**Background**

Glass workshops move heavy panes from racks to tables and frames with an overhead crane. They need a vacuum lifter for glass: an attachment that hangs on the crane's hook, grips one face of a pane, and lets go on command. One operator works it and steers the pane by hand. No air line or mains cable reaches the hook.

**Goals**

- Carry panes of up to 300 kg with twofold safety against slipping on clean, dry glass, down to the vacuum at which the operator is warned.
- Hang a pane with either its long or its short edge level. Re-hooking between lifts is acceptable.
- Pick up panes as small as 750 x 550 mm, and panes that are out of flat by 3 mm across the gripped area.
- Work a shift of 50 lifts without recharging.
- If the power fails, keep the pane for at least 5 minutes above the warning level, and sound a warning.
- Release only after two deliberate actions.

**Constraints**

- Mass: at most 25 kg, so that two people can hang it up.
- Depth from the glass to the foremost point: at most 200 mm, to pass between racks.
- Hook: that of a 1 t hoist, which needs an opening of 30 x 40 mm.
- Strength: a proof test at twice the rated load, from every hanging position, without permanent set.
- Environment: indoors, 5 to 40 °C, with dust and drops of wash water drawn in from the glass.
- Service: the user changes the energy store and the main fuse with a screwdriver.
- Volume: 300 a year.
- Works cost: about 1,200 euros. Tooling has to be paid for by this volume.

Processes and suppliers are open.

---

**What the hook does to the glass**

The lifter sits on one face of the pane, so the pane's weight never lies straight under the hook. I put the lifting eye in the frame's middle plane, 63 mm from the glass. The hook bears 197 mm above the centre, so a thin pane hangs at most atan(63/197) = 18° off upright. The centre of a 20 mm pane lies 73 mm out; with the lifter's own estimated 22 kg near the eye's plane, that makes atan(73 x 300/322/197) = 19°. The pads then face slightly downward. The weight tries to slide the pane and also to pull it off.

For rubber on clean, dry glass I assume a friction of 0.7. Twofold safety on 2.94 kN needs 2 x 2.94 x (cos 19° + 0.7 sin 19°) / 0.7 = 9.9 kN of suction. I set the warning at -68 kPa, which asks for 0.145 m² of sealed area.

Two pads would each have to seal on 304 mm. They fit the smallest pane, but a pane picked up off centre then twists about the line through them, with only one pad's width to resist it. Four pads need 215 mm each and stand on a base of 424 x 256 mm. I take 230 mm pads that seal on about 222 mm: 0.0387 m² x 68 kPa = 2.63 kN each, 10.5 kN together. They cover 654 x 486 mm, which leaves 48 and 32 mm of margin on the smallest pane.

For the other orientation I could add a turning joint. It brings a bearing, a lock and more mass. Re-hooking is allowed, so a second identical eye on the left upright does the job.

**A frame that is also the tank**

Two beams and two uprights of 38 mm square tube make a rigid rectangle. With the lifter's estimated 22 kg the hook carries 3.16 kN. Hung from the top eye, the upper beam takes 790 N at each pad and 790 N from each upright. At its middle that is 790 x (212 + 131) = 271 N·m. With a 3 mm wall, and counting the tilt, the stress is about 80 MPa, or 160 MPa in the proof test, against 235 MPa for S235. A 2 mm wall would reach about 225 MPa in that test, with nothing left for welds.

The eyes are 12 mm plate. A slot cut to the hook's bare 30 x 40 mm would be too small once painted, so I cut it 31 x 41 mm. The crown over the slot is 12 mm deep. As a simple beam of 41 mm span it sees about 115 MPa, and 230 MPa in the proof test. S235 would be at its yield point, so the eyes are S355.

The vacuum needs a reserve. A separate tank costs money and finds no room in the box. The welded tubes, joined through 10 mm holes, hold about 1.5 L, so I weld them airtight and use them. The price is rust and scale inside. The frame is therefore flooded with wax, each beam has a drain plug at its floor, and a strainer guards the port.

**Pads that find the pane**

Each pad hangs on an aluminium clevis that straddles the beam. A 7.8 mm pin runs through slots in its ears and through a steel sleeve welded into the beam. The slots give 5 mm of float, enough for a pane 3 mm out of flat, and the pad rocks 5° each way until the clevis meets the spring post. The spring, at about 7.5 N/mm, pushes with 38 N when the pad is out and 75 N when it is pressed in.

From the side eye the pin carries a quarter of the pane, 736 N in double shear, which is 8 MPa. From the top eye the load runs along the pin, and one ear bears on the sleeve's end. That bends the ear's 46 x 7 mm foot with 736 N x 27 mm, to about 53 MPa, or 106 MPa in the proof test, against some 240 MPa for 6061-T6.

The discs are aluminium because of the mass limit. One weighs 1.3 kg; in steel it would weigh 3.8 kg, and four would add 10 kg. At 1,200 a year I turn them from bar instead of paying for a casting die. The rubber is compression moulded straight onto the disc, and its mould is the only special tool that the cost aim has to bear.

**Keeping hold without current**

With a hand pump on each pad, the operator would have to watch four pads and make up their leaks during the lift, so I buy a 12 V diaphragm pump. Its 39 mm effective diameter and 7 mm stroke give 8.4 mL a turn, or 30 L/min at 3,600 rpm. The most work that vacuum pumping can ask, with adiabatic compression, is about 44 kPa x 8.4 mL = 0.37 J a turn, a mean of 0.06 N·m, against the motor's 0.09 N·m. It starts at -73 kPa and stops at -78 kPa.

A valve that needs current to grip would drop the pane when the power fails. One that needs current to release would grip again as soon as the button is let go. I choose a bistable valve: one coil joins pads and reserve, the other vents the pads and shuts the reserve, and a magnet holds either state. At -78 kPa the 6.5 mm vent seat pulls with at most 2.6 N; the coil gives 12 N.

The grip button latches. Only when it is unlatched does the release button get current, so letting go takes two actions. The alarm relay is held in by good vacuum, so it also drops when the supply dies, and a 9 V cell then feeds the alarm. Relays on a small board do all this, and the board needs no processor; the model shows it with its sockets and the pump's fuse holder only.

Fifty lifts with 30 s of pumping each take 50 x 30 x 4 / 3,600 = 1.7 Ah, plus the controls. A 7 Ah lead-acid block holds four times the pumping. At their supply's full 0.6 A the controls would take another 4.8 Ah in eight hours, which leaves too little in hand, so their real draw and the block's charge at 5 °C and with age have to be worked out. Lithium would be lighter, but as drawn the mass limit doesn't need it and the cost aim speaks against it.

**Packing the box**

The box is 222 x 216 mm and nearly fills the frame's opening, with the battery on its side next to the pump. The pump's screw heads stand 93.4 mm off the box's back, and the cover closes at 98 mm. The handles reach furthest forward and guard the controls. Box, cover, tray and strap are laser-cut and folded from 1.5 mm sheet, which needs no tools of its own at 300 a year.

Air runs from each pad through a screen, a shut-off valve and a coiled hose to a tee on its side, then into a manifold, the filter and the release valve. Outside the box the hoses sit on barbs with ear clamps, or under union nuts, so none pulls off by hand. Feed hoses bend no tighter than 20 mm. Battery and pump have 1.25 mm² wires, and a slow 5 A fuse protects the pump. The cables hang in loops, so the cover lifts 120 mm before anything is unplugged.

**Putting it together and opening it again**

The port boss is welded into its loose upright and tapped there, so that the chips can be blown out. The drains are tapped before the end caps close the beams. After the leak test, coating and waxing come the box, the tray with its board, the fuse from behind, the pump, the valves, the hoses, the battery and the cover. Then the pads go on, each with one pin and two spring clips, and the coiled hoses come last.

For a new battery, the cover comes off, with two plugs and the thin sensing hose pulled out by hand, and then the strap with its two screws; board and feed hoses stay. The pump's fuse sits in a carrier that is turned loose with a screwdriver from behind. If the carrier ended inside the box, fingers couldn't reach it through the 16 mm hole, so it stands 5.5 mm out of the box's back.

**Against the brief**

- 300 kg, twofold safety: 2.1 at -68 kPa by calculation; to be tested. At a friction of 0.5 it is only 1.6, so the rating holds for clean, dry glass alone. Panes still wet from washing need a lower rating, set by a slip test before release.
- Either edge level: met, with two eyes.
- Smallest pane 750 x 550 mm: met, at 654 x 486 mm over the pads.
- 3 mm out of flat: 5 mm of float; sealing to be tested.
- 50 lifts: about 1.7 Ah of pumping from 7 Ah; not shown until the controls' draw is added, and a full shift is to be tested.
- 5 minutes without power: from -73 to -68 kPa the reserve can take in 1.5 L x 5/101 = 74 mL of air, or 15 mL a minute, and half of that for each pair of pads once there are two circuits; to be tested. The warning has its own cell.
- Two actions to release: met.
- 25 kg: open. As drawn it is 22 kg by estimate, which leaves 3 kg for the second circuit and the hanger named below; their mass has to be worked out, and the whole lifter weighed.
- 200 mm depth: met, at 152 mm.
- Hook opening of 30 x 40 mm: met, with a slot of 31 x 41 mm; paint 0.1 mm thick leaves 30.8 x 40.8 mm. The hanger named below needs the same slot, and the fit on the hook is to be tested.
- Proof load: the bending stresses worked out for beam and eyes stay below yield. The tube's 3 mm wall under the eyes' welds also bends locally, which I haven't worked out; the stiffening named below must be sized for it before release, then tested from both eyes, with the hanger on.
- Dust, water and 5 to 40 °C: to be tested. There are screens and a filter whose bowl traps about 13 mL, but the bowl hangs downward only from the top eye. How much water it holds back when it lies on its side has to be worked out; if that is too little, the filter needs a trap that works from both eyes.
- Service with a screwdriver: met for the battery. The fuse's carrier has its screwdriver slot outside the box's back; drawing it out by hand is to be tested.
- 300 a year: met, by processes that need only one mould as special tooling.
- Works cost: not costed; parts, labour and the mould's share must be added up against the 1,200 euros before release. One mould, bar-turned discs, the frame as tank and the lead-acid battery serve it.

Two weak spots can't stay, though the model that follows still has them. All pads share one vacuum circuit, so a severed hose vents all four; this lifter is not for building sites, where two circuits are required. A pane can fall on someone in a workshop too, so before release each diagonal pair of pads must get its own circuit, at a cost in mass, money and room in the box; one pair's 2 x 2.63 = 5.26 kN then stands against the 9.9/2 = 4.95 kN that the pane takes. That is only 6% over, on an assumed friction, so a test with either pair vented must show that the other holds, even a pane gripped off centre.

And the pane hangs 18 to 19° off upright, so the operator has to swing it straight by hand when setting it down; at the pads' height that takes 3.16 x tan 19° = 1.1 kN, more than one person can hold. Before release the hook must bear higher, on a rigid hanger for either eye, whose length, mass and pull on the frame have to be worked out. It bends the eye's foot with up to 3.16 x 73 x 300/322 = 215 N·m, four times as much as the hook does now, so eye and tube must be stiffened there.

design.py (build123d, millimetres) builds the pieces and their assembly, and ends with product, the parts list, where each made piece names the folder of its shop programs. Its other words: bodies: what moves as one, the first standing still; joins: how the copies of a body hold; joints: a tree, each at 0 in the pose drawn; holds_by: the pair that keeps a setting, or hand, or load; stops: copies that meet at the end of a range; loops: pins that close a linkage; springs: their two ends; cables: drawn only; order: each copy with the way it comes from, and how far; show: about six seconds of the product at work; stands: false if it is held, hung or bolted down; mounted: what a wall, door or bench holds; along: threaded on before the wire is fixed; bends: pressed aside as the other moves; in_place: wound, tied or threaded where it sits; carries: the load of its use; yearly: how many are made in a year; spec: the ratings, loads, sizes and flows of such a product; turn: leaves its place by turning; drives: what moves each axis; tools: tool points with their payload. Part 1 of 2:

FILE: design.py
"""Four-cup glass vacuum lifter for 300 kg: welded tube frame, four sprung pads, and a box with battery, pump, valves and relay board."""

import math

from build123d import *


# The lifter is laid out lying on its pads: X along the beams, Y toward the top eye, Z toward the operator,
# with the origin in the middle of the frame's back. HUNG stands it upright, as it hangs on the hook.

# Frame
TUBE, TUBE_R = 38, 4.5
TUBE_WALL = 3
BEAM_LENGTH, BEAM_Y = 462, 128
UPRIGHT_X, UPRIGHT_LENGTH = 131, 2 * BEAM_Y - TUBE
TUBE_MID = TUBE / 2
CAP_THICK, DRAIN_DROP, DRAIN_PLUG = 5, 10, 8  # both right-hand caps drain the reserve, at the floor of their beams
LINK_HOLE = 10  # vents uprights and handles for welding, and joins them to the beams as a vacuum reserve of 1.5 L
BOSS_D, BOSS_LENGTH, BOSS_HOLE, BOSS_Y = 17.9, 10, 18, 80  # the reserve's port, high above any water
EYE_BASE, EYE_HEIGHT, EYE_SHOULDER, EYE_SHOULDER_R, EYE_CROWN_R = 84, 62, 12, 20, 24
EYE_SLOT_W, EYE_SLOT_L, EYE_SLOT_AT = 31, 41, 29.5  # takes the hook or shackle of a 1 t hoist, which needs 30 x 40 inside the paint
EYE_THICK, EYE_EDGE_R = 12, 2
HANDLE_D, HANDLE_X, HANDLE_RISE, HANDLE_R = 20, 162, 60, 30
HANDLE_WALL = 2.5
SLEEVE_D, SLEEVE_BORE, SLEEVE_LENGTH, SLEEVE_HOLE, WELD_CHAMFER = 19.9, 8, 40, 20, 2
POST_D, POST_HEIGHT, POST_PILOT, POST_HOLE, SPIGOT_D, SPIGOT_HEIGHT = 18, 12, 9.9, 10, 10, 3
TAB_W, TAB_L, TAB_THICK, TAB_R, TAB_END, TAB_HOLE = 30, 45, 5, 5, 12, 6.6
TAB_X, TAB_Y = 60, 96

# Pads, with heights from the glass
PAD_X, PAD_D = 212, 230
RING_D, RING_TOP, RING_R, RING_FOOT = 206, 23, 4, 11
DISC_D, DISC_TOP = 180, 28
DISC_FLAT_D, DISC_STEP_D, DISC_STEP = 138, 152, 1.5
DISC_UNDER, RIM_D, RIM_TOP = 9, 196, 18
LIP_TIP, LIP_ROOT_D, FACE_LEVEL = 1.2, 196, 6
RIB_LEVEL, RIB_W, RIB_RADII, CHANNEL_W, CHANNELS = 4, 8, (13, 27, 41, 63, 77, 91), 4, 6
PORT_AT = 52
PORT_THREAD, SCREEN_D, SCREEN_THICK, SCREEN_SEAT, SCREEN_LIP = 9, 13, 2, 12.4, 11.5
PILOT_D, PILOT_HEIGHT, PILOT_PLAY, RECESS_DEPTH = 27, 2, 0.1, 3
POCKET_D, POCKET_DEPTH, SEAT_D, SEAT_DEPTH = 22, 12.5, 15, 15  # the spring leans in the pocket as the pad rocks
PAD_SCREW_X, PAD_SCREW_Y, PAD_THREAD, PAD_DRILL = 15, 12, 14, 16
CLEVIS_W, CLEVIS_GAP, EAR_THICK, EAR_R = 46, 42, 7, 20  # a pad that nods meets its post at 5 degrees, before its ears pinch the sleeve at 6.5
CLEVIS_BASE, CLEVIS_BORE, CLEVIS_SINK = 8, 23.4, 13.5
CLEVIS_L = CLEVIS_GAP + 2 * EAR_THICK
PIN_LEVEL, SLOT_W, FLOAT, ROCK = 35, 8, 5, 5  # the pin above the disc; travel in mm and degrees
CLEVIS_HEIGHT = PIN_LEVEL + EAR_R
PIN_D, PIN_LENGTH, PIN_HOLE, PIN_HOLE_AT = 7.8, 74, 2.2, 31.3
SPRING_D, SPRING_WIRE, SPRING_COILS, SPRING_FREE = 14, 1.6, 4, 24
DISC_Z = TUBE_MID - PIN_LEVEL
GLASS_Z = DISC_Z - DISC_TOP
SPRING_FITTED = SEAT_DEPTH - DISC_Z - POST_HEIGHT
LEAD_IN, LONG_LEAD_IN = 0.5, 1

# Box and cover
SHEET, BEND_R = 1.5, 1.5
CORNER = SHEET + BEND_R
SEAM = 0.2
BOX_W, BOX_H, BOX_DEPTH = 222, 216, 98
BOX_LIP = 13
RELIEF = TUBE + 2  # up to here the corners are cut back, clear of the frame's 3 mm fillet welds
CREASE_Y, SLOPE, STRIP, COVER_R = -54, 30, 66, 3
WALL_TOP = BOX_DEPTH - SHEET - CORNER
WALL_CREASE_Y = CREASE_Y + (SHEET + CORNER) * math.tan(math.radians(SLOPE / 2))
WALL_LOW = WALL_TOP - (BOX_H / 2 + WALL_CREASE_Y) * math.tan(math.radians(SLOPE))
SLOPE_LIP, NUT_NOTCH = 61, 29  # the left lip is notched, so that the grip button's nut may stop at any angle
SCREW_X, SCREW_ROWS, STRIP_ROWS = 104, (101, 28.5, -44), (-8, -56)
FACE_SCREWS = [(side * SCREW_X, y) for side in (-1, 1) for y in SCREW_ROWS] + [(0, SCREW_ROWS[0])]
STRIP_SCREWS = [(side * SCREW_X, y) for side in (-1, 1) for y in STRIP_ROWS]
M4_CLEAR, M6_CLEAR, CLINCH_HOLE, STANDOFF_HOLE, STUD_D = 4.5, 6.6, 5.4, 4.2, 5

# Controls, across and down the sloping strip
CONTROL_X, CONTROL_PITCH, CONTROL_Y = -86.5, 36.5, -40
CONTROLS = [(CONTROL_X + k * CONTROL_PITCH, CONTROL_Y) for k in range(4)]
CONTROL_THREAD, CONTROL_HOLE, BEZEL_D, BUTTON_D, BUTTON_TRAVEL = 19, 19.4, 22.5, 18, 3  # panel controls M19 x 1
SWITCH_AT, SWITCH_FACE, SWITCH_CASE, SWITCH_DEPTH = (77, -19.5), (27, 27), (24, 24), 24
METER_AT, METER_FACE, METER_CASE, METER_DEPTH = (74.5, -48), (46, 24), (42, 20), 13
SWITCH_WINDOW, METER_WINDOW, WINDOW_UP = (18, 11), (33, 9), 2
SWITCH_SEAM, METER_KEYS, METER_KEY_D = (23, 23), ((-11, -7), (0, -7)), 3.5
CUTOUT_PLAY, CATCH, CONTROL_DEPTH = 0.6, 1.1, 30

# Inside the box
G18, G18_PITCH, G18_DRILL, G18_LENGTH = 9.73, 0.907, 8.8, 5.5  # air ports G1/8, ISO 228
BATTERY, BATTERY_AT = (94, 151, 65), (-34, 18.5)  # 12 V 7 Ah block, lying on its side; it lifts straight out between the box's lips
POLE_LEVELS, POLE_OUT, TERMINAL_AT, TERMINAL_LENGTH = (10, 55), 4.6, 57, 14  # Faston tabs 6.3 x 0.8
FOAM, FOAM_FITTED = (70, 120, 6), 4
BATTERY_PLAY, TRAY_L, TRAY_FLANGE, LEDGE_W, LEDGE_H, BEND_RELIEF = 0.5, 172, 16, 58, 40, 2
TRAY_X, LEDGE_Y = BATTERY[0] / 2 + BATTERY_PLAY + SHEET, BATTERY[1] / 2 + SHEET
TRAY_SCREWS = [(-39, -80), (39, -80), (0, 80)]
STRAP_W, STRAP_LIP, STRAP_LIP_W, TONGUE_OUT, TONGUE_PLAY, SLOT_WEB = 32, 15, 50, 3, 1, 5
STRAP_Y, STRAP_UNDER = LEDGE_Y + BATTERY_PLAY, SHEET + BATTERY[2] + FOAM_FITTED
STRAP_ENDS = (-TRAY_X - TONGUE_OUT, TRAY_X - SHEET + TRAY_FLANGE)
STRAP_SCREWS = [(57.5, y) for y in (-9, 9)]
CHEEK_TOP = STRAP_UNDER + SHEET + SLOT_WEB
BOARD, BOARD_AT, BOARD_THICK, BOARD_R, BOARD_HOLE, STANDOFF = (120, 62), (20, 38), 1.6, 3, 3.2, 6  # on edge beside the battery
BOARD_SCREWS = [(-55, -6), (0, -6), (55, -6), (-55, 25), (55, 25)]
CELL, SNAP_AT, CELL_AT = (48.5, 26.5, 17.5), 6.35, (0, -89)  # 9 V block, IEC 6LR61
HOLDER, HOLDER_FLOOR, HOLDER_PITCH = (54, 30, 21), 2, 66
PUMP_AT, PUMP_AXIS, PUMP_FOOT, MOUNT_D, MOUNT_HEIGHT = (59, 64), 26.5, 2.5, 12, 10
PUMP_FEET = [(x, y) for x in (-24, 24) for y in (-60, 32)]
PUMP_HEAD, HEAD_SCREW, DIAPHRAGM_Z, DIAPHRAGM, HEAD_TOP, PUMP_PORT, THROW = 60, 24, 36, 1.5, 53, (-10, 45), 3.5
FEED_Y, FEED_Z = -39, 48  # the feeds lie just over the uprights, and leave the handles free
MANIFOLD, MANIFOLD_HEIGHT, MANIFOLD_AT, MANIFOLD_SCREW, LEFT_PORT_Z = 25, 61, (33.5, FEED_Y), 8.5, 31
MANIFOLD_THREAD, MANIFOLD_SCREW_THREAD, MANIFOLD_SCREW_DRILL, GALLERY = 7.5, 9, 12, 49.5
MANIFOLD_SET = 2.5  # its slots take up the turn by which the filter's two threads are clocked
FILTER_LENGTH, FILTER_NECK, BOWL_D, BOWL_THREAD, BOWL_END = 40, (10, 16), 32, 28, 50  # the bowl hangs downward, and traps 13 mL of water
VALVE_W, VALVE_NOSE, VALVE_VENT, POPPET_TRAVEL = 22, 15, -15, 3
FILTER_X = MANIFOLD_AT[0] + (MANIFOLD + FILTER_LENGTH) / 2
VALVE_X = FILTER_X + (FILTER_LENGTH + VALVE_W) / 2
VALVE_SCREWS, VALVE_OUTLET, MOTOR_OUTLET = (-16, 9), -45, (-24.5, -74)
RESERVE_HOLE, GROMMET_HOLE, JACK_HOLE, JACK_AT = 19, 12, 8.4, (8, 68)

# JST sockets along the board's front edge, no two alike: family, ways, and the middle of the pin row
SOCKETS = {
    "battery": ("VH", 2, 53), "pump": ("VH", 3, 38), "charger": ("XH", 4, 21), "panel": ("XH", 14, -6),
    "alarm": ("XH", 2, -31), "cell": ("PH", 2, -41.5), "valve": ("XH", 3, -53),
}
JST = {"PH": (2, 2, 6, 5), "XH": (2.5, 2.5, 9, 6), "VH": (3.96, 3, 14, 9)}  # pitch, margin beside the pins, reach to the mouth, height
PINCH = 0.04  # by which a contact, a collet or a barb grips
PLUG_OUT, VH_HOLE = 3, 1.7
FUSE_AT, FUSE_AXIS, FUSE_HOLE = (45, 31), 6.5, 16  # the pump's fuse, 5 x 20, is changed from behind: its carrier stands out through a hole in the box's back

# Hoses and fittings
HOSE_BORE = {8: 5, 6: 4, 4: 2.5}
PUSH_IN = {8: (21, 18), 4: (16, 14)}  # inside the box: a straight fitting's height, and the hose that it takes
STUD_TEE_AT, STUD_TEE_ARM, CHECK_LENGTH, STRAINER_LENGTH = 14, 23, 36, 20
PAD_FITTING, PAD_GRIP = 18, 11
TEE_BODY, TEE_ARM, CLAMP_W, CLAMP_AT = 10, 18, 5.5, 6
GROMMET_CONE, TIE_W, TIE_BITE = 3, 4.8, 0.1
FEED_BEND = 20  # the least radius of a hose 8 x 5; a hose 6 x 4 keeps 15, and a hose 4 x 2.5 keeps 10
LANE_X, LANE_Y = -86, -70  # the left feed runs down beside the battery and sweeps in under its ledge
FEED_FALL, RESERVE_RISE = 9, 25  # degrees by which the two elbows are swivelled
SHUTOFF_HEIGHT, BALL_AT = 23, 9
COIL_R = 17.5
LEFT_TEE, RIGHT_TEE, RIGHT_TEE_TURN = (-152, FEED_Y), (141, -50), -25

HUNG = Pos(0, 0, BEAM_Y + PAD_D / 2) * Rot(90, 0, 0)
PANEL = Pos(0, CREASE_Y, BOX_DEPTH) * Rot(SLOPE, 0, 0)
FLIP = Rot(180, 0, 0)
CUT = Mode.SUBTRACT


def facing(origin, way):
    return Plane(origin=origin, z_dir=way)


def half_section(*corners):
    """The outline (radius, height) of a piece that is round about Z."""
    with BuildSketch(Plane.XZ) as section:
        Polygon(*corners, align=None)
    return section.sketch


def rod(d, start, end, plane=Plane.XY, mode=Mode.ADD):
    with BuildSketch(plane.offset(start)) as section:
        Circle(d / 2)
    extrude(section.sketch, amount=end - start, mode=mode)


def hexagon(flats, start, end, plane=Plane.XY, mode=Mode.ADD):
    with BuildSketch(plane.offset(start)) as section:
        RegularPolygon(flats / 2, 6, major_radius=False)
    extrude(section.sketch, amount=end - start, mode=mode)


def block(size, start, end, at=(0, 0), r=0, mode=Mode.ADD):
    with BuildSketch(Plane.XY.offset(start)) as section:
        with Locations(at):
            RectangleRounded(*size, r) if r else Rectangle(*size)
    extrude(section.sketch, amount=end - start, mode=mode)


def rounded(plane, *corners):
    """A sketch through corners (u, v) or (u, v, radius)."""
    with BuildSketch(plane) as section:
        Polygon(*[c[:2] for c in corners], align=None)
        for u, v, radius in (c for c in corners if len(c) == 3):
            fillet(section.vertices().sort_by_distance((u, v, 0))[0], radius)
    return section.sketch


def tube_section(plane):
    with BuildSketch(plane) as section:
        RectangleRounded(TUBE, TUBE, TUBE_R)
        RectangleRounded(TUBE - 2 * TUBE_WALL, TUBE - 2 * TUBE_WALL, TUBE_R - TUBE_WALL, mode=CUT)
    return section.sketch


# ---------------------------------------------------------------- frame


def make_beam():
    with BuildPart() as beam:
        extrude(tube_section(Plane.YZ), amount=BEAM_LENGTH / 2, both=True)
        for side in (-1, 1):
            with Locations(*[facing((side * PAD_X, wall * TUBE_MID, 0), (0, wall, 0)) for wall in (-1, 1)]):
                CounterSinkHole(SLEEVE_HOLE / 2, SLEEVE_HOLE / 2 + WELD_CHAMFER, TUBE_MID, 90)  # the sleeve's weld lies flush in the chamfer
            rod(LINK_HOLE, 0, TUBE_MID, facing((side * UPRIGHT_X, 0, 0), (0, 1, 0)), CUT)
            rod(LINK_HOLE, 0, TUBE_MID, facing((side * HANDLE_X, 0, 0), (0, 0, 1)), CUT)
            rod(POST_HOLE, 0, TUBE_MID, facing((side * PAD_X, 0, 0), (0, 0, -1)), CUT)
    return beam.part


def make_upright():
    with BuildPart() as upright:
        extrude(tube_section(Plane.XZ), amount=UPRIGHT_LENGTH / 2, both=True)
    return upright.part


def make_port_upright():
    with BuildPart() as upright:
        extrude(tube_section(Plane.XZ), amount=UPRIGHT_LENGTH / 2, both=True)
        with Locations(facing((-TUBE_MID, BOSS_Y, 0), (-1, 0, 0))):
            CounterSinkHole(BOSS_HOLE / 2, BOSS_HOLE / 2 + WELD_CHAMFER, TUBE_MID, 90)  # the boss's weld lies flush in the chamfer
    return upright.part


def make_port_boss():
    with BuildPart() as boss:
        rod(BOSS_D, -BOSS_LENGTH, 0)
        chamfer(boss.edges().sort_by(Axis.Z)[-1], LEAD_IN)
        Hole(G18 / 2)
    return boss.part


def make_end_cap():
    with BuildPart() as cap:
        with BuildSketch():
            RectangleRounded(TUBE, TUBE, TUBE_R)
        extrude(amount=CAP_THICK)
    return cap.part


def make_drain_cap():
    with BuildPart() as cap:
        block((TUBE, TUBE), 0, CAP_THICK, r=TUBE_R)
        with Locations((0, -DRAIN_DROP)):
            Hole(G18 / 2)
    return cap.part


def make_drain_plug():
    with BuildPart() as plug:
        rod(G18, -DRAIN_PLUG, 0)
        hexagon(5, -4, 0, mode=CUT)
    return plug.part


def make_lifting_eye():
    run, rise = EYE_BASE / 2, EYE_HEIGHT - EYE_CROWN_R - EYE_SHOULDER
    flank = math.atan2(rise, run) + math.asin(EYE_CROWN_R / math.hypot(run, rise))
    apex = EYE_SHOULDER + run * math.tan(flank)
    with BuildPart() as eye:
        outline = rounded(Plane.XY, (-run, 0), (run, 0), (run, EYE_SHOULDER, EYE_SHOULDER_R), (0, apex, EYE_CROWN_R), (-run, EYE_SHOULDER, EYE_SHOULDER_R))
        extrude(outline, amount=EYE_THICK)
        with BuildSketch():
            with Locations((0, EYE_SLOT_AT)):
                SlotOverall(EYE_SLOT_L, EYE_SLOT_W, rotation=90)
        extrude(amount=EYE_THICK, mode=CUT)
        fillet([edge for face in eye.faces().filter_by(Axis.Z) for edge in face.inner_wires()[0].edges()], EYE_EDGE_R)
    return eye.part


def make_handle():
    with BuildPart() as handle:
        with BuildLine(Plane.YZ):
            FilletPolyline((-BEAM_Y, 0), (-BEAM_Y, HANDLE_RISE), (BEAM_Y, HANDLE_RISE), (BEAM_Y, 0), radius=HANDLE_R)
        with BuildSketch():
            with Locations((0, -BEAM_Y)):
                Circle(HANDLE_D / 2)
                Circle(HANDLE_D / 2 - HANDLE_WALL, mode=CUT)
        sweep()
    return handle.part


def make_pin_sleeve():
    with BuildPart() as sleeve:
        Cylinder(SLEEVE_D / 2, SLEEVE_LENGTH)
        Hole(SLEEVE_BORE / 2)
        chamfer(sleeve.edges().filter_by(GeomType.CIRCLE), LEAD_IN)
    return sleeve.part


def make_spring_post():
    """Seats the pad's spring on its spigot, and stops the pad's rocking where it meets the bore of the clevis."""
    with BuildPart() as post:
        rod(POST_D, 0, POST_HEIGHT)
        rod(POST_PILOT, -TUBE_WALL, 0)
        rod(SPIGOT_D, POST_HEIGHT, POST_HEIGHT + SPIGOT_HEIGHT)
        chamfer([post.edges().sort_by(Axis.Z)[end] for end in (0, -1)], LEAD_IN)
    return post.part


def make_box_tab():
    with BuildPart() as tab:
        with BuildSketch():
            with Locations((0, TAB_END - TAB_L / 2)):
                RectangleRounded(TAB_W, TAB_L, TAB_R)
            Circle(TAB_HOLE / 2, mode=CUT)
        extrude(amount=TAB_THICK)
    return tab.part


# ---------------------------------------------------------------- pads

DISC_PROFILE = [
    (DISC_FLAT_D / 2, DISC_TOP), (DISC_FLAT_D / 2 + DISC_STEP, DISC_TOP - DISC_STEP),
    (DISC_STEP_D / 2, DISC_TOP - DISC_STEP), (DISC_STEP_D / 2 + DISC_STEP, DISC_TOP - 2 * DISC_STEP),
    (DISC_D / 2, RING_TOP), (DISC_D / 2, RIM_TOP), (RIM_D / 2, RIM_TOP),
]
PAD_SCREWS = [(x * PAD_SCREW_X, y * PAD_SCREW_Y) for x, y in ((-1, -1), (1, -1), (1, 1), (-1, 1))]


def make_pad_disc():
    with BuildPart() as disc:
        revolve(half_section((0, DISC_TOP), *DISC_PROFILE, (RIM_D / 2, DISC_UNDER), (0, DISC_UNDER)), Axis.Z)
        with Locations((0, 0, DISC_TOP)):
            Hole(PILOT_D / 2, RECESS_DEPTH)
        chamfer(disc.faces().sort_by(Axis.Z)[-1].inner_wires()[0].edges(), LEAD_IN)
        with Locations((0, 0, DISC_TOP)):
            CounterBoreHole(SEAT_D / 2, POCKET_D / 2, POCKET_DEPTH, SEAT_DEPTH)
            with Locations(*PAD_SCREWS):
                Hole(3, PAD_THREAD)  # M6
                Hole(2.5, PAD_DRILL)
            with Locations((0, PORT_AT)):
                Hole(G18 / 2, PORT_THREAD)
                Hole(G18_DRILL / 2)
    return disc.part


def seal_section():
    return rounded(
        Plane.XZ, (0, FACE_LEVEL), (LIP_ROOT_D / 2, FACE_LEVEL, RING_R), (PAD_D / 2 - LIP_TIP, 0), (PAD_D / 2, 0), (PAD_D / 2, LIP_TIP),
        (RING_D / 2, RING_FOOT, RING_R), (RING_D / 2, RING_TOP, RING_R), (DISC_D / 2, RING_TOP), (DISC_D / 2, RIM_TOP),
        (RIM_D / 2, RIM_TOP), (RIM_D / 2, DISC_UNDER), (0, DISC_UNDER))


def make_pad_seal():
    with BuildPart() as seal:
        revolve(seal_section(), Axis.Z)
        with BuildSketch(Plane.XY.offset(RIB_LEVEL)):  # ribs bear on the glass, and channels lead the air between them
            for radius in reversed(RIB_RADII):
                Circle(radius + RIB_W / 2)
                Circle(radius - RIB_W / 2, mode=CUT)
            with PolarLocations(LIP_ROOT_D / 4, CHANNELS):
                Rectangle(LIP_ROOT_D / 2, CHANNEL_W, mode=CUT)
        extrude(amount=FACE_LEVEL - RIB_LEVEL)
        with Locations((0, PORT_AT, DISC_UNDER)):
            CounterBoreHole(SCREEN_LIP / 2, SCREEN_SEAT / 2, SCREEN_THICK)  # a lip keeps the screen in
    return seal.part


def make_clevis():
    run, rise = CLEVIS_W / 2, PIN_LEVEL - CLEVIS_BASE
    flank = math.atan2(rise, run) + math.asin(EAR_R / math.hypot(run, rise))
    touch = Vector(EAR_R * math.sin(flank), PIN_LEVEL + EAR_R * math.cos(flank))
    with BuildPart() as clevis:
        with BuildSketch(Plane.XZ):
            with BuildLine():
                Polyline((-touch.X, touch.Y), (-run, CLEVIS_BASE), (-run, 0), (run, 0), (run, CLEVIS_BASE), touch)
                ThreePointArc(touch, (0, CLEVIS_HEIGHT), (-touch.X, touch.Y))
            make_face()
            with Locations((0, PIN_LEVEL - FLOAT / 2)):
                SlotCenterToCenter(FLOAT, SLOT_W, rotation=90, mode=CUT)
        extrude(amount=CLEVIS_L / 2, both=True)
        block((CLEVIS_W + 2, CLEVIS_GAP), CLEVIS_BASE, CLEVIS_HEIGHT + 1, mode=CUT)
        with BuildSketch(Plane.YZ):  # the fork's lead-in
            with Locations((0, CLEVIS_HEIGHT)):
                Trapezoid(CLEVIS_GAP + 2 * LONG_LEAD_IN, 2 * LONG_LEAD_IN, 45, rotation=180, align=(Align.CENTER, Align.MIN))
        extrude(amount=run, both=True, mode=CUT)
        rod(PILOT_D - PILOT_PLAY, -PILOT_HEIGHT, 0)
        chamfer(clevis.edges().sort_by(Axis.Z)[0], LEAD_IN)
        with Locations((0, 0, CLEVIS_BASE)):
            CounterSinkHole(CLEVIS_BORE / 2, CLEVIS_BORE / 2 + LEAD_IN, counter_sink_angle=90)
        with Locations(*[(x, y, CLEVIS_BASE) for x, y in PAD_SCREWS]):
            CounterSinkHole(M6_CLEAR / 2, CLEVIS_SINK / 2, counter_sink_angle=90)
    return clevis.part


def make_pad_pin():
    with BuildPart() as pin:
        Cylinder(PIN_D / 2, PIN_LENGTH)
        chamfer(pin.edges().filter_by(GeomType.CIRCLE), LONG_LEAD_IN)
        for end in (-1, 1):
            rod(PIN_HOLE, -PIN_D, PIN_D, facing((0, 0, end * PIN_HOLE_AT), (1, 0, 0)), CUT)
    return pin.part


def make_pad_spring():
    with BuildPart() as spring:
        rod(SPRING_D, 0, SPRING_FITTED)
        Hole(SPRING_D / 2 - SPRING_WIRE)
    return spring.part


def make_pin_clip():
    """Spring cotter of 2 mm wire: the straight leg lies along X in the pin's hole, the other snaps over the pin."""
    with BuildPart() as clip:
        with BuildLine():
            Line((14, 0), (-13, 0))
            loop = JernArc((-13, 0), (-1, 0), 3.5, -215)
            FilletPolyline(loop @ 1, (-5.5, 2), (0, 5.9), (5.5, 2), (11, 5), radius=3.8)
        with BuildSketch(Plane.YZ.offset(14)):
            Circle(1)
        sweep()
    return clip.part


def make_pad_screen():
    with BuildPart() as screen:
        rod(SCREEN_D, -SCREEN_THICK, 0)
        with GridLocations(2, 2, 3, 3):
            Hole(0.75)  # the mesh
    return screen.part


def make_shutoff_valve():
    with BuildPart() as valve:
        hexagon(14, 0, SHUTOFF_HEIGHT)
        rod(G18, -G18_LENGTH, 0)
        Hole(2.5)
        rod(G18, SHUTOFF_HEIGHT - 7, SHUTOFF_HEIGHT, mode=CUT)
        rod(9.1, -4.55, 4.55, facing((0, 0, BALL_AT), (0, 1, 0)), CUT)
        rod(4.1, 0, 8, facing((0, 0, BALL_AT), (0, 1, 0)), CUT)
    return valve.part


def make_shutoff_lever():
    stem = facing((0, 0, 0), (0, 1, 0))
    with BuildPart() as lever:
        rod(9, -4.5, 4.5, stem)  # the ball
        Hole(2.5)
        rod(4, 4.5, 8, stem)
        rod(11, 7.2, 15, stem)
        block((6, 7), 0, 15, at=(0, 11.5), r=1.5)
    return lever.part


# ---------------------------------------------------------------- box


def angle_section(plane, leg):
    """A bend that leaves a wall's edge at the plane's origin along +v, and its leg, which runs toward -u."""
    with BuildSketch(plane) as section:
        with Locations((-CORNER, 0)):
            Circle(CORNER)
            Circle(BEND_R, mode=CUT)
            Rectangle(CORNER, CORNER, align=Align.MIN, mode=Mode.INTERSECT)
        if leg > CORNER:
            with Locations((-leg, BEND_R)):
                Rectangle(leg - CORNER, SHEET, align=Align.MIN)
    return section.sketch


def moved(points, by):
    return [(x + by[0], y + by[1]) for x, y in points]


STUDS = [(x * TAB_X, y * TAB_Y) for y in (-1, 1) for x in (-1, 1)]
MANIFOLD_SCREWS = [(-MANIFOLD_SCREW, -MANIFOLD_SCREW), (MANIFOLD_SCREW, MANIFOLD_SCREW)]
FLOOR_SLOTS, VALVE_FEET = moved(MANIFOLD_SCREWS, MANIFOLD_AT), [(VALVE_X, FEED_Y + along) for along in VALVE_SCREWS]
FLOOR_SCREWS = VALVE_FEET + moved(TRAY_SCREWS, BATTERY_AT) + moved(PUMP_FEET, PUMP_AT)
HOLDER_SCREWS = moved([(side * HOLDER_PITCH / 2, 0) for side in (-1, 1)], CELL_AT)
FUSE_CAP = (BATTERY_AT[0] + SHEET - TRAY_X - STANDOFF - BOARD_THICK - FUSE_AXIS, BATTERY_AT[1] + BOARD_AT[0] + FUSE_AT[0])
WALL_HOLES = {-1: [(FEED_Y, FEED_Z, GROMMET_HOLE)], 1: [(FEED_Y, FEED_Z, GROMMET_HOLE), (BOSS_Y, TUBE_MID, RESERVE_HOLE), (*JACK_AT, JACK_HOLE)]}
END_WALL_W, END_LIP_W = BOX_W - 2 * (SHEET + SEAM), BOX_W - 2 * (BOX_LIP + SEAM)
WALL_EDGE = [(BOX_H / 2 - CORNER, CORNER), (BOX_H / 2 - CORNER, RELIEF), (BOX_H / 2, RELIEF)]
SIDE_WALL = [*WALL_EDGE, (BOX_H / 2, WALL_TOP), (WALL_CREASE_Y, WALL_TOP), (-BOX_H / 2, WALL_LOW), *((-y, z) for y, z in reversed(WALL_EDGE))]
COVER_SEATS = [Pos(x, y, BOX_DEPTH) for x, y in FACE_SCREWS] + [PANEL * Pos(x, y) for x, y in STRIP_SCREWS]


def make_box():
    x, y = BOX_W / 2, BOX_H / 2
    down, out = -Plane(PANEL).y_dir, Plane(PANEL).z_dir
    with BuildPart() as box:
        block((BOX_W - 2 * CORNER, BOX_H - 2 * CORNER), 0, SHEET)
        for side in (-1, 1):
            # side wall, with a level and a sloping lip
            extrude(angle_section(Plane((side * x, 0, CORNER), (side, 0, 0), (0, side, 0)), CORNER), amount=y - CORNER, both=True)
            with BuildSketch(Plane.YZ.offset(side * (x - SHEET / 2))):
                Polygon(*SIDE_WALL, align=None)
                for hole_y, hole_z, d in WALL_HOLES[side]:
                    with Locations((hole_y, hole_z)):
                        Circle(d / 2, mode=CUT)
            extrude(amount=SHEET / 2, both=True)
            crease = Vector(side * x, WALL_CREASE_Y, WALL_TOP)
            extrude(angle_section(Plane(crease + (0, SEAM, 0), (side, 0, 0), (0, -side, 0)), BOX_LIP), amount=y - WALL_CREASE_Y - SEAM, dir=(0, 1, 0))
            extrude(angle_section(Plane(crease + down * SEAM, (side, 0, 0), down * side), BOX_LIP), amount=SLOPE_LIP, dir=down)
            # end wall; its bend is short enough for the punch to pass between the lips, and the slits beside it drain and air the box
            extrude(angle_section(Plane((0, side * y, CORNER), (0, side, 0), (-side, 0, 0)), CORNER), amount=END_LIP_W / 2, both=True)
            block((BOX_W - 2 * CORNER, SHEET), CORNER, RELIEF, at=(0, side * (y - SHEET / 2)))
            block((END_WALL_W, SHEET), RELIEF, WALL_TOP if side > 0 else WALL_LOW, at=(0, side * (y - SHEET / 2)))
        extrude(angle_section(Plane((0, y, WALL_TOP), (0, 1, 0), (1, 0, 0)), BOX_LIP), amount=END_LIP_W / 2, both=True)
        block((END_LIP_W, SHEET), WALL_LOW, WALL_LOW + CORNER, at=(0, SHEET / 2 - y))
        with Locations(*COVER_SEATS):
            Hole(CLINCH_HOLE / 2, 2 * SHEET + 1)
        with Locations(PANEL * Pos(*CONTROLS[0])):
            Hole(NUT_NOTCH / 2, 2 * SHEET + 1)
        with Locations(*HOLDER_SCREWS):
            Hole(CLINCH_HOLE / 2, CORNER)
        with Locations(*FLOOR_SCREWS):
            Hole(M4_CLEAR / 2, CORNER)
        with Locations(*STUDS):
            Hole(STUD_D / 2, CORNER)
        with Locations(FUSE_CAP):
            Hole(FUSE_HOLE / 2, CORNER)
        with BuildSketch():
            with Locations(*FLOOR_SLOTS):
                SlotCenterToCenter(MANIFOLD_SET, M4_CLEAR)
        extrude(amount=SHEET, mode=CUT)
    return box.part


def cutouts():
    """The openings of the control strip."""
    with BuildSketch() as openings:
        with Locations(*CONTROLS):
            Circle(CONTROL_HOLE / 2)
        for at, (w, h) in ((SWITCH_AT, SWITCH_CASE), (METER_AT, METER_CASE)):
            with Locations(at):
                Rectangle(w + CUTOUT_PLAY, h + CUTOUT_PLAY)
        with Locations(*STRIP_SCREWS):
            Circle(M4_CLEAR / 2)
    return openings.sketch


def make_cover():
    slope = math.radians(SLOPE)
    tip = Vector(CREASE_Y - STRIP * math.cos(slope), -STRIP * math.sin(slope))
    under = tip + Vector(math.sin(slope), -math.cos(slope)) * SHEET
    with BuildPart() as cover:
        section = rounded(Plane.YZ, (BOX_H / 2, 0), (CREASE_Y, 0, CORNER), (tip.X, tip.Y), (under.X, under.Y),
                          (CREASE_Y + SHEET * math.tan(slope / 2), -SHEET, BEND_R), (BOX_H / 2, -SHEET))
        extrude(section, amount=BOX_W / 2, both=True)
        fillet(cover.edges().filter_by(GeomType.LINE).filter_by(lambda edge: math.isclose(edge.length, SHEET)), COVER_R)
        with Locations(*FACE_SCREWS):
            Hole(M4_CLEAR / 2)
        extrude(Pos(0, 0, -BOX_DEPTH) * PANEL * cutouts(), amount=CORNER, both=True, mode=CUT)
    return cover.part


CHEEK = Plane((SHEET - TRAY_X, *BOARD_AT), (0, 1, 0), (-1, 0, 0)).location  # the inner face of the tray's left cheek, under the board's middle


def make_battery_tray():
    """The battery stands on the ledge. The left cheek carries the board and takes the strap's tongue, and the right one takes its screws."""
    with BuildPart() as tray:
        block((2 * (TRAY_X - CORNER), TRAY_L), 0, SHEET, r=COVER_R)
        block((LEDGE_W + 2 * BEND_RELIEF, TRAY_L - 2 * (LEDGE_Y - CORNER)), 0, SHEET, at=(0, -TRAY_L / 2), mode=CUT)
        with Locations(*[(side * (LEDGE_W + BEND_RELIEF) / 2, CORNER - LEDGE_Y) for side in (-1, 1)]):
            Hole(BEND_RELIEF / 2)
        extrude(angle_section(Plane((0, -LEDGE_Y, CORNER), (0, -1, 0), (1, 0, 0)), CORNER), amount=LEDGE_W / 2, both=True)
        block((LEDGE_W, SHEET), CORNER, LEDGE_H, at=(0, SHEET / 2 - LEDGE_Y))
        for side, y, width, top in ((-1, BOARD_AT[0], BOARD[0], CHEEK_TOP), (1, 0, STRAP_W, STRAP_UNDER - CORNER)):
            extrude(angle_section(Plane((side * TRAY_X, y, CORNER), (side, 0, 0), (0, side, 0)), CORNER), amount=width / 2, both=True)
            block((SHEET, width), CORNER, top, at=(side * (TRAY_X - SHEET / 2), y))
        extrude(angle_section(Plane((TRAY_X - SHEET, 0, STRAP_UNDER - CORNER), (-1, 0, 0), (0, 1, 0)), TRAY_FLANGE), amount=STRAP_W / 2, both=True)
        block((2 * CORNER, STRAP_W + TONGUE_PLAY), STRAP_UNDER - TONGUE_PLAY, STRAP_UNDER + SHEET, at=(-TRAY_X, 0), mode=CUT)
        with Locations(*TRAY_SCREWS, *STRAP_SCREWS):
            Hole(CLINCH_HOLE / 2)
        with Locations(*[CHEEK * Pos(x, y) for x, y in BOARD_SCREWS]):
            Hole(STANDOFF_HOLE / 2, CORNER)
    return tray.part


def make_battery_strap():
    with BuildPart() as strap:
        block((2 * (TRAY_X - CORNER), 2 * (STRAP_Y - CORNER)), 0, SHEET, r=COVER_R)
        block((STRAP_ENDS[1] - STRAP_ENDS[0], STRAP_W), 0, SHEET, at=(sum(STRAP_ENDS) / 2, 0), r=COVER_R)  # tongue and tail
        for side in (-1, 1):
            # lip over the battery's end
            extrude(angle_section(Plane((0, side * STRAP_Y, -BEND_R), (0, side, 0), (side, 0, 0)), CORNER), amount=STRAP_LIP_W / 2, both=True)
            block((STRAP_LIP_W, SHEET), SHEET - STRAP_LIP, -BEND_R, at=(0, side * (STRAP_Y - SHEET / 2)))
        with Locations(*STRAP_SCREWS):
            Hole(M4_CLEAR / 2)
    return strap.part


def make_battery_foam():
    with BuildPart() as foam:
        block(FOAM[:2], 0, FOAM[2], r=COVER_R)
    return foam.part


# Side ports of the manifold, for right feed, left feed and filter: height above the box's back, and the way that each faces
MANIFOLD_PORTS = [(FEED_Z, (1, 0, 0)), (LEFT_PORT_Z, (0, -1, 0)), (TUBE_MID, (1, 0, 0))]


def make_manifold():
    with BuildPart() as manifold:
        block((MANIFOLD, MANIFOLD), 0, MANIFOLD_HEIGHT)
        with Locations((0, 0, MANIFOLD_HEIGHT)):
            Hole(G18_DRILL / 2, GALLERY)
            Hole(G18 / 2, MANIFOLD_THREAD)
        for z, way in MANIFOLD_PORTS:
            port = facing((0, 0, z - SHEET), way)
            rod(G18_DRILL, 0, MANIFOLD / 2, port, CUT)
            rod(G18, MANIFOLD / 2 - MANIFOLD_THREAD, MANIFOLD / 2, port, CUT)
        with Locations(*MANIFOLD_SCREWS):
            Hole(2, MANIFOLD_SCREW_THREAD)  # M4
            Hole(1.65, MANIFOLD_SCREW_DRILL)
    return manifold.part


def pin_row(name):
    family, ways, x = SOCKETS[name]
    return x, JST[family][2] - BOARD[1] / 2


def make_relay_board():
    with BuildPart() as board:
        block(BOARD, 0, BOARD_THICK, r=BOARD_R)
        with Locations(*BOARD_SCREWS):
            Hole(BOARD_HOLE / 2)
        for name in ("battery", "pump"):
            with Locations(pin_row(name)):
                with GridLocations(JST["VH"][0], 0, SOCKETS[name][1], 1):
                    Hole(VH_HOLE / 2)
    return board.part


# ---------------------------------------------------------------- pump, about its shaft (Y)

SHAFT = facing((0, 0, 0), (0, 1, 0))
CRANK = facing((THROW, 0, 0), (0, 1, 0))
HEAD_SCREWS = [(x * HEAD_SCREW, y * HEAD_SCREW) for x in (-1, 1) for y in (-1, 1)]


def head_outline(z):
    with BuildSketch(Plane.XY.offset(z)) as outline:
        Circle(PUMP_HEAD / 2)
        for turn in (45, -45):
            SlotCenterToCenter(2 * math.hypot(HEAD_SCREW, HEAD_SCREW), 10, rotation=turn)
    return outline.sketch


def make_pump_crankcase():
    with BuildPart() as case:
        block((46, 46), PUMP_FOOT - PUMP_AXIS, DIAPHRAGM_Z, at=(0, -3), r=4)
        extrude(head_outline(DIAPHRAGM_Z), amount=-10)
        block((60, 104), -PUMP_AXIS, PUMP_FOOT - PUMP_AXIS, at=(0, -14), r=6)
        block((41, 32), -21, DIAPHRAGM_Z, r=2, mode=CUT)
        rod(48, DIAPHRAGM_Z - 8, DIAPHRAGM_Z, mode=CUT)
        rod(6.1, -26, 0, SHAFT, CUT)
        with Locations(*[(x, y, DIAPHRAGM_Z) for x, y in HEAD_SCREWS]):
            Hole(1.5, 10)
        with Locations(*[(x, y, -PUMP_AXIS) for x, y in PUMP_FEET]):
            Hole(M4_CLEAR / 2, PUMP_FOOT)
    return case.part


def make_pump_motor():
    with BuildPart() as motor:
        rod(42, -86, -26, SHAFT)
        fillet(motor.edges().sort_by(Axis.Y)[0], 3)
        rod(14, -89, -86, SHAFT)
        rod(29, -78, -32, SHAFT, CUT)
        rod(6.1, -87, -26, SHAFT, CUT)
        block((10, 10), -5, 5, at=MOTOR_OUTLET, r=1)  # lead outlet
    return motor.part


def make_pump_rotor():
    with BuildPart() as rotor:
        rod(6, -86, 0, SHAFT)
        rod(28, -66, -36, SHAFT)
        rod(12, -77.9, -32.1, SHAFT)
        rod(15, -3, 2.5, CRANK)
        rod(22, -10, -3, facing((-THROW, 0, 0), (0, 1, 0)))  # counterweight
    return rotor.part


def make_pump_bearing():
    """Ball bearing 6802 on the eccentric."""
    with BuildPart() as bearing:
        rod(24, -2.5, 2.5, SHAFT)
        rod(15.05, -2.5, 2.5, SHAFT, CUT)
    return bearing.part


def make_pump_rod():
    with BuildPart() as link:
        rod(29, -2.5, 2.5, CRANK)
        block((10, 5), 10, DIAPHRAGM_Z)
        rod(30, DIAPHRAGM_Z - 2, DIAPHRAGM_Z)
        rod(24, -2.5, 2.5, CRANK, CUT)
        rod(4, DIAPHRAGM_Z, DIAPHRAGM_Z + DIAPHRAGM)  # the diaphragm's screw
        rod(9, DIAPHRAGM_Z + DIAPHRAGM, DIAPHRAGM_Z + DIAPHRAGM + 1)
    return link.part


def make_pump_diaphragm():
    with BuildPart() as diaphragm:
        rod(55, 0, DIAPHRAGM)
        Hole(2)
    return diaphragm.part


def make_pump_head():
    x, z = PUMP_PORT
    with BuildPart() as head:
        extrude(head_outline(DIAPHRAGM_Z), amount=HEAD_TOP - DIAPHRAGM_Z)
        rod(15, -PUMP_HEAD / 2, PUMP_HEAD / 2, facing((x, 0, z), (0, 1, 0)))
        rod(55, DIAPHRAGM_Z, DIAPHRAGM_Z + DIAPHRAGM - 0.3, mode=CUT)
        revolve(half_section((0, DIAPHRAGM_Z), (24, DIAPHRAGM_Z), (24, DIAPHRAGM_Z + 2), (15, DIAPHRAGM_Z + 6.5), (0, DIAPHRAGM_Z + 6.5)), Axis.Z, mode=CUT)
        for way in (-1, 1):
            port = facing((x, 0, z), (0, way, 0))
            rod(G18, PUMP_HEAD / 2 - 7, PUMP_HEAD / 2, port, CUT)
            rod(5, 5, PUMP_HEAD / 2, port, CUT)
            rod(4.5, DIAPHRAGM_Z, z, facing((x, way * 8, 0), (0, 0, 1)), CUT)
        with Locations(*HEAD_SCREWS):
            Hole(1.7)
    return head.part


def make_pump_mount():
    with BuildPart() as mount:
        rod(MOUNT_D, 0, MOUNT_HEIGHT)
        rod(4, MOUNT_HEIGHT, MOUNT_HEIGHT + 9)
        Hole(2, 5.5)
    return mount.part


# ---------------------------------------------------------------- valves, fittings and hoses


def make_fitting(hose, length=None):
    """Straight push-in fitting with a G1/8 stud."""
    length, grip = length or PUSH_IN[hose][0], PUSH_IN[hose][1]
    with BuildPart() as fitting:
        rod(G18, -G18_LENGTH, 0)
        hexagon(14 if hose == 8 else 13, 0, 7)
        rod(hose + 5.5, 7, length - 3)
        rod(hose + 2, length - 3, length)
        rod(hose + 5, length - 1.5, length)
        Hole(HOSE_BORE[hose] / 2)
        rod(hose - PINCH, length - grip, length, mode=CUT)
    return fitting.part


def make_check_valve():  # opens toward the pump
    return make_fitting(8, CHECK_LENGTH)


def make_pad_fitting():
    """The 6 mm hose is pushed over a spigot, and a union nut clamps it there."""
    with BuildPart() as fitting:
        rod(G18, -G18_LENGTH, 0)
        hexagon(13, 0, 5)
        rod(9, 5, PAD_FITTING)
        hexagon(11, PAD_FITTING - PAD_GRIP, PAD_FITTING - 2)
        rod(6 - PINCH, PAD_FITTING - PAD_GRIP, PAD_FITTING, mode=CUT)
        rod(HOSE_BORE[6], PAD_FITTING - PAD_GRIP, PAD_FITTING - 3)
        Hole(1.5)
    return fitting.part


def make_hose_tee():
    """Two 6 mm hoses along Y, and the 8 mm feed from +X; each is pushed over its barb up to the body."""
    arms = [(facing((0, 0, 0), way), HOSE_BORE[hose]) for way, hose in (((0, 1, 0), 6), ((0, -1, 0), 6), ((1, 0, 0), 8))]
    with BuildPart() as tee:
        Box(TEE_BODY, TEE_BODY, TEE_BODY)
        chamfer(tee.edges(), LONG_LEAD_IN)
        for arm, bore in arms:
            rod(bore + PINCH, 0, TEE_ARM, arm)
        for arm, bore in arms:
            rod(bore - 1, -2, TEE_ARM, arm, CUT)
    return tee.part


def make_ear_clamp(hose):
    with BuildPart() as clamp:
        rod(hose + 1.4, 0, CLAMP_W)
        block((3.4, 4), 0, CLAMP_W, at=(hose / 2 + 1.2, 0), r=0.8)  # the ear, pinched shut
        Hole((hose - PINCH) / 2)
    return clamp.part


def make_swivel(*ways):
    """A push-in elbow or tee: it swivels on a G1/8 stud, and takes an 8 mm hose from each of the ways."""
    arms = [facing((0, 0, STUD_TEE_AT), way) for way in ways]
    with BuildPart() as swivel:
        rod(G18, -G18_LENGTH, 0)
        hexagon(13, 0, STUD_TEE_AT - 7)
        block((14, 14), STUD_TEE_AT - 7, STUD_TEE_AT + 7, r=5)
        for arm in arms:
            rod(13.5, 0, STUD_TEE_ARM, arm)
        rod(6, -G18_LENGTH, STUD_TEE_AT + 3, mode=CUT)
        for arm in arms:
            rod(HOSE_BORE[8], 0, STUD_TEE_ARM, arm, CUT)
            rod(8 - PINCH, STUD_TEE_ARM - PUSH_IN[8][1], STUD_TEE_ARM, arm, CUT)
    return swivel.part


def make_reserve_strainer():
    """Sits in the stud of the reserve's elbow, comes out with it, and keeps scale from the seats of both valves."""
    with BuildPart() as strainer:
        rod(8, -STRAINER_LENGTH, 0)
        rod(6 + PINCH, 0, 5)
        rod(4.5, 1.5 - STRAINER_LENGTH, 5, mode=CUT)
        block((9, 2.5), 3 - STRAINER_LENGTH, -6, mode=CUT)  # the pores
    return strainer.part


def make_silencer():
    with BuildPart() as silencer:
        rod(G18, -G18_LENGTH, 0)
        hexagon(12, 0, 4)
        rod(10, 4, 7)
        rod(6, -G18_LENGTH, 5.5, mode=CUT)
        with GridLocations(2.5, 2.5, 2, 2):
            Hole(1)  # the pores
    return silencer.part


def make_filter_body():
    """The air comes in from +Y, passes from the bowl at +Z inward through the element, and leaves toward -Y."""
    root, rim = FILTER_NECK
    with BuildPart() as body:
        Box(22, FILTER_LENGTH, 16)
        rod(G18, -FILTER_LENGTH / 2 - G18_LENGTH, FILTER_LENGTH / 2 + G18_LENGTH, SHAFT)
        rod(BOWL_D, 6, root)
        rod(BOWL_THREAD, root, rim)
        rod(BOWL_THREAD - 4, root, rim, mode=CUT)
        rod(5, 5, FILTER_LENGTH, SHAFT, CUT)
        rod(4.5, 0, root, facing((0, 8.5, 0), (0, 0, 1)), CUT)
        rod(5, -FILTER_LENGTH, 2.5, SHAFT, CUT)
        rod(4.5, 0, root, mode=CUT)
    return body.part


def make_filter_element():
    with BuildPart() as element:
        rod(11, FILTER_NECK[0], 25)
        rod(7, FILTER_NECK[0], 23, mode=CUT)
        block((12, 2), 14, 22, mode=CUT)  # the pores
    return element.part


def make_filter_gasket():
    with BuildPart() as gasket:
        rod(BOWL_THREAD, FILTER_NECK[1], FILTER_NECK[1] + 1)
        Hole(BOWL_THREAD / 2 - 2)
    return gasket.part


def make_filter_bowl():
    root, rim = FILTER_NECK
    with BuildPart() as bowl:
        rod(BOWL_D, root + 0.5, BOWL_END)
        fillet(bowl.edges().sort_by(Axis.Z)[-1], 2)
        rod(BOWL_THREAD, root, rim + 0.8, mode=CUT)
        rod(BOWL_THREAD - 4, rim, rim + 3, mode=CUT)
        rod(BOWL_D - 4, rim + 3, BOWL_END - 3, mode=CUT)
    return bowl.part


def make_release_valve():
    """The pads' port faces +Y, the reserve's +X, and the vent +Z. One coil throws the poppet each way, and a magnet keeps it on either seat."""
    floor = SHEET - TUBE_MID
    with BuildPart() as valve:
        block((38, VALVE_W), floor, 12, at=(VALVE_NOSE - 19, 0), r=1)
        block((30, VALVE_W), -13, 13, at=(-38, 0), r=3)  # coils
        rod(14, -58, -53, Plane.YZ)
        block((10, 10), 13, 15, at=(VALVE_OUTLET, 0), r=1)  # lead outlet
        for d, start, end in ((12, -4, 4), (5, 0, VALVE_NOSE), (G18, VALVE_NOSE - 7, VALVE_NOSE), (6.5, -19, 0), (3.1, -30, 0), (9.1, -46, -27)):
            rod(d, start, end, Plane.YZ, CUT)
        for port, face in ((SHAFT, VALVE_W / 2), (facing((VALVE_VENT, 0, 0), (0, 0, 1)), 12)):
            rod(5, 0, face, port, CUT)
            rod(G18, face - 6.2, face, port, CUT)
        with Locations(*[(x, 0, floor) for x in VALVE_SCREWS]):
            Hole(2, 8)
    return valve.part


def make_release_poppet():
    with BuildPart() as poppet:
        rod(9, -4, 4 - POPPET_TRAVEL, Plane.YZ)
        rod(3, -30, -4, Plane.YZ)
        rod(9, -46, -30, Plane.YZ)
    return poppet.part


def make_grommet():
    with BuildPart() as grommet:
        rod(16, 0, 2)
        fillet(grommet.edges().sort_by(Axis.Z)[-1], 1.5)
        revolve(half_section((0, 0), (GROMMET_HOLE / 2, 0), (GROMMET_HOLE / 2, -SHEET), (6.6, -SHEET), (5, -SHEET - GROMMET_CONE), (0, -SHEET - GROMMET_CONE)), Axis.Z)
        Hole(4)
    return grommet.part


def make_hose_tie():
    """Drawn tight behind the grommet, it passes a pull on the hose to the box's wall."""
    with BuildPart() as tie:
        rod(10.6, 0, TIE_W)
        block((6, 8), 0, 7.5, at=(7.5, 0), r=1)
        Hole(4 - TIE_BITE)
    return tie.part


def make_hose(d, path):
    """Polyurethane hose along a path, about the path's first point."""
    path = path.translate(-(path @ 0))
    with BuildPart() as hose:
        with BuildSketch(facing((0, 0, 0), path % 0)):
            Circle(d / 2)
            Circle(HOSE_BORE[d] / 2, mode=CUT)
        sweep(path=path)
    return hose.part


def coil(spine, toward, turns):
    """The stations (point, heading) of a coil round a curved spine; it starts on the side 'toward', and negative turns wind to the left."""
    axis, spoke, count, stations = Bezier(*spine), Vector(toward), math.ceil(abs(turns) * 3), []
    for k in range(count + 1):
        along, angle = axis % (k / count), math.tau * turns * k / count
        spoke = (spoke - along * spoke.dot(along)).normalized()
        arm = (spoke * math.cos(angle) + along.cross(spoke) * math.sin(angle)) * COIL_R
        stations.append((axis @ (k / count) + arm, along.cross(arm) * math.tau * turns + along * axis.length))
    return stations

def hose_path(start, end, grips, *stations):
    """From the floor of one socket to the floor of another, in two arcs from station to station; start and end are the mouths, with Z pointing out."""
    first, last = Plane(start), Plane(end)
    stations = [(first.origin + first.z_dir, first.z_dir), *((Vector(p), Vector(h).normalized()) for p, h in stations), (last.origin + last.z_dir, -last.z_dir)]
    edges = [Edge.make_line(first.origin - first.z_dir * grips[0], stations[0][0])]
    for (a, u), (b, v) in zip(stations, stations[1:]):
        ahead, span = (b - a).dot(u + v), (b - a).length
        leg = span**2 / (ahead + math.sqrt(ahead**2 + 2 * (1 - u.dot(v)) * span**2))
        knee, heel = a + u * leg, b - v * leg
        edges += [Edge.make_tangent_arc(a, u, (knee + heel) / 2), Edge.make_tangent_arc((knee + heel) / 2, heel - knee, b)]
    return Wire([*edges, Edge.make_line(stations[-1][0], last.origin - last.z_dir * grips[1])])


# ---------------------------------------------------------------- electrics


def make_battery():
    w, length, depth = BATTERY
    with BuildPart() as battery:
        block((w, length), 0, depth)
        fillet(battery.edges(), 2)
        for z in POLE_LEVELS:
            block((5, 0.8), z - 3.15, z + 3.15, at=(w / 2 + 2.5, TERMINAL_AT + 8.6))
            block((0.8, 10), z - 3.15, z + 3.15, at=(w / 2 + POLE_OUT, TERMINAL_AT + 4))
    return battery.part


def make_alarm_cell():
    length, w, h = CELL
    with BuildPart() as cell:
        block((length - 3, w), 0, h, at=(1.5, 0))
        fillet(cell.edges().filter_by(Axis.X), 2)
        for side, d in ((-1, 5.7), (1, 8.5)):  # snap terminals
            rod(d, 0, length / 2, facing((0, side * SNAP_AT, h / 2), (-1, 0, 0)))
    return cell.part


def make_cell_holder():
    with BuildPart() as holder:
        block(HOLDER[:2], 0, HOLDER[2], r=1)
        block((HOLDER_PITCH + 12, 14), 0, HOLDER_FLOOR, r=4)
        block((CELL[0] - PINCH, CELL[1] + 0.5), HOLDER_FLOOR, HOLDER[2], mode=CUT)  # its spring contacts press on the cell's end
        block((20, HOLDER[1]), 8, HOLDER[2], mode=CUT)  # room for finger and thumb
        with GridLocations(HOLDER_PITCH, 0, 2, 1):
            Hole(M4_CLEAR / 2)
    return holder.part


def make_battery_terminal():
    with BuildPart() as terminal:
        block((4, TERMINAL_LENGTH), -4.5, 4.5, r=1)
        block((0.8 - PINCH, 8), -3.15, 3.15, at=(0, 3), mode=CUT)
    return terminal.part


def control_barrel():
    """The threaded barrel and the terminal block of a panel control."""
    rod(CONTROL_THREAD, -14, 2)
    rod(17, -24, -14)
    block((12, 8), -CONTROL_DEPTH, -24, r=1)


def make_button():
    with BuildPart() as button:
        control_barrel()
        rod(BEZEL_D, 2, 9)
        chamfer(button.edges().sort_by(Axis.Z)[-1], 1)
        rod(BUTTON_D + 0.2, 6 - BUTTON_TRAVEL, 9, mode=CUT)
        rod(8.1, -12, 9, mode=CUT)
        rod(11.2, -12 - BUTTON_TRAVEL, -10, mode=CUT)
    return button.part


def make_button_cap():
    with BuildPart() as cap:
        rod(BUTTON_D, 6, 9.5)
        fillet(cap.edges().sort_by(Axis.Z)[-1], 1)
        rod(8, -10, 6)
        rod(11, -12, -10)
    return cap.part


def make_control_collar():
    with BuildPart() as collar:
        rod(BEZEL_D + 1, 0, 2)
        Hole(CONTROL_HOLE / 2)
    return collar.part


def make_alarm():
    with BuildPart() as alarm:
        control_barrel()
        rod(BEZEL_D - 1, 2, 11)
        fillet(alarm.edges().sort_by(Axis.Z)[-1], 2)
        rod(14, 10, 11, mode=CUT)
        with Locations((0, 0, 10)):
            Hole(1.2, 3)
            with PolarLocations(4.5, 6):
                Hole(1, 3)
    return alarm.part


def instrument(face, case, depth, window):
    """A panel instrument's bezel, case, window and two catches."""
    block(face, 0, 3, r=1.5)
    block(case, -depth, 0, r=1)
    block(window, 2, 3, at=(0, WINDOW_UP), mode=CUT)
    for side in (-1, 1):
        x = side * case[0] / 2
        extrude(rounded(Plane.XZ, (x, -SHEET), (x + side * CATCH, -SHEET), (x, -SHEET - 6)), amount=4, both=True)


def make_vacuum_switch():
    with BuildPart() as switch:
        instrument(SWITCH_FACE, SWITCH_CASE, SWITCH_DEPTH, SWITCH_WINDOW)
        for x in (-6.5, 0, 6.5):  # keys for the set points
            block((5, 3), 3, 3.6, at=(x, -8), r=1)
        with BuildSketch(Plane.XY.offset(3)):  # the seam between face and bezel
            RectangleRounded(*SWITCH_SEAM, 1)
            RectangleRounded(SWITCH_SEAM[0] - 1, SWITCH_SEAM[1] - 1, 0.5, mode=CUT)
        extrude(amount=-0.5, mode=CUT)
        rod(9, -SWITCH_DEPTH - 4, -SWITCH_DEPTH)
        rod(4 - PINCH, -SWITCH_DEPTH - 4, PUSH_IN[4][1] - SWITCH_DEPTH - 4, mode=CUT)
    return switch.part


def make_battery_meter():
    with BuildPart() as meter:
        instrument(METER_FACE, METER_CASE, METER_DEPTH, METER_WINDOW)
        block(METER_CASE, 2.6, 3, r=1, mode=CUT)
        with BuildSketch(Plane.XY.offset(2.6)):
            with Locations(*METER_KEYS):
                Circle(METER_KEY_D / 2)
        extrude(amount=0.8)
    return meter.part


def make_display(window):
    with BuildPart() as display:
        block(window, 2, 2.6, at=(0, WINDOW_UP))
    return display.part


def make_charging_socket():  # takes a DC plug 5.5 x 2.1
    with BuildPart() as socket:
        rod(10, 0, 2)
        rod(8, -8, 0)
        rod(6.5, -13, -8)
        rod(5.6, -7, 2, mode=CUT)
        rod(2, -7, 0)
    return socket.part


def make_fuse_holder():
    """Lies on the board with its mouth at the rear edge; Z points out of the mouth."""
    with BuildPart() as holder:
        block((12, 2 * FUSE_AXIS), -26, 0)
        rod(8 - PINCH, -6, 0, mode=CUT)
        rod(6, -22, -6, mode=CUT)
    return holder.part


def make_fuse_carrier():
    with BuildPart() as carrier:
        rod(12, 0, 14)
        rod(8, -6, 0)
        rod(5.2, -22, -6)  # the fuse
        block((8, 1.2), 12, 14, mode=CUT)  # for a screwdriver
    return carrier.part


def make_socket(family, ways):
    pitch, margin, reach, height = JST[family]
    width = (ways - 1) * pitch + 2 * margin
    with BuildPart() as socket:
        block((width, reach + 2), 0, height, at=(0, 1 - reach / 2))
        block((width - 1.6, 6), 0.8, height - 0.8, at=(0, 3 - reach), mode=CUT)
        block((1.6, 6), height / 2, height, at=(0, 3 - reach), mode=CUT)  # keyway
    return socket.part


def make_plug(family, ways):
    pitch, margin, reach, height = JST[family]
    with BuildPart() as plug:
        block(((ways - 1) * pitch + 2 * margin - 1.6 + PINCH, 6 + PLUG_OUT), 0.8, height - 0.8, at=(0, 3 - reach - PLUG_OUT / 2))
        block((1.4, 6 + PLUG_OUT), height / 2, height, at=(0, 3 - reach - PLUG_OUT / 2))  # key
    return plug.part


# ---------------------------------------------------------------- fasteners


def make_pan_screw(d, length):
    head_d, head = {3: (5.6, 2.4), 4: (8, 3.1)}[d]
    with BuildPart() as screw:
        rod(head_d, 0, head)
        fillet(screw.edges().sort_by(Axis.Z)[-1], 0.55 * head)
        rod(d, -length, 0)
        for size in ((d, d / 4), (d / 4, d)):
            block(size, head / 2, head, mode=CUT)
    return screw.part


def make_clevis_screw():
    with BuildPart() as screw:
        revolve(half_section((0, 0), (6.7, 0), (3, -3.7), (3, -20), (0, -20)), Axis.Z)
        hexagon(4, -2.6, 0, mode=CUT)
    return screw.part


def make_nut(d, flats, height, collar=0):
    with BuildPart() as nut:
        hexagon(flats, 0, height)
        if collar:
            rod(flats - 0.5, height, height + collar)
        Hole(d / 2)
    return nut.part


def make_ring(bore, outside, height):
    with BuildPart() as ring:
        rod(outside, 0, height)
        Hole(bore / 2)
    return ring.part


def make_clinch_nut():
    with BuildPart() as nut:
        rod(7.9, 0, 2)
        rod(CLINCH_HOLE, -0.9, 0)
        Hole(2)
    return nut.part


def make_box_stud():
    with BuildPart() as stud:
        rod(STUD_D, 0, 15)
    return stud.part
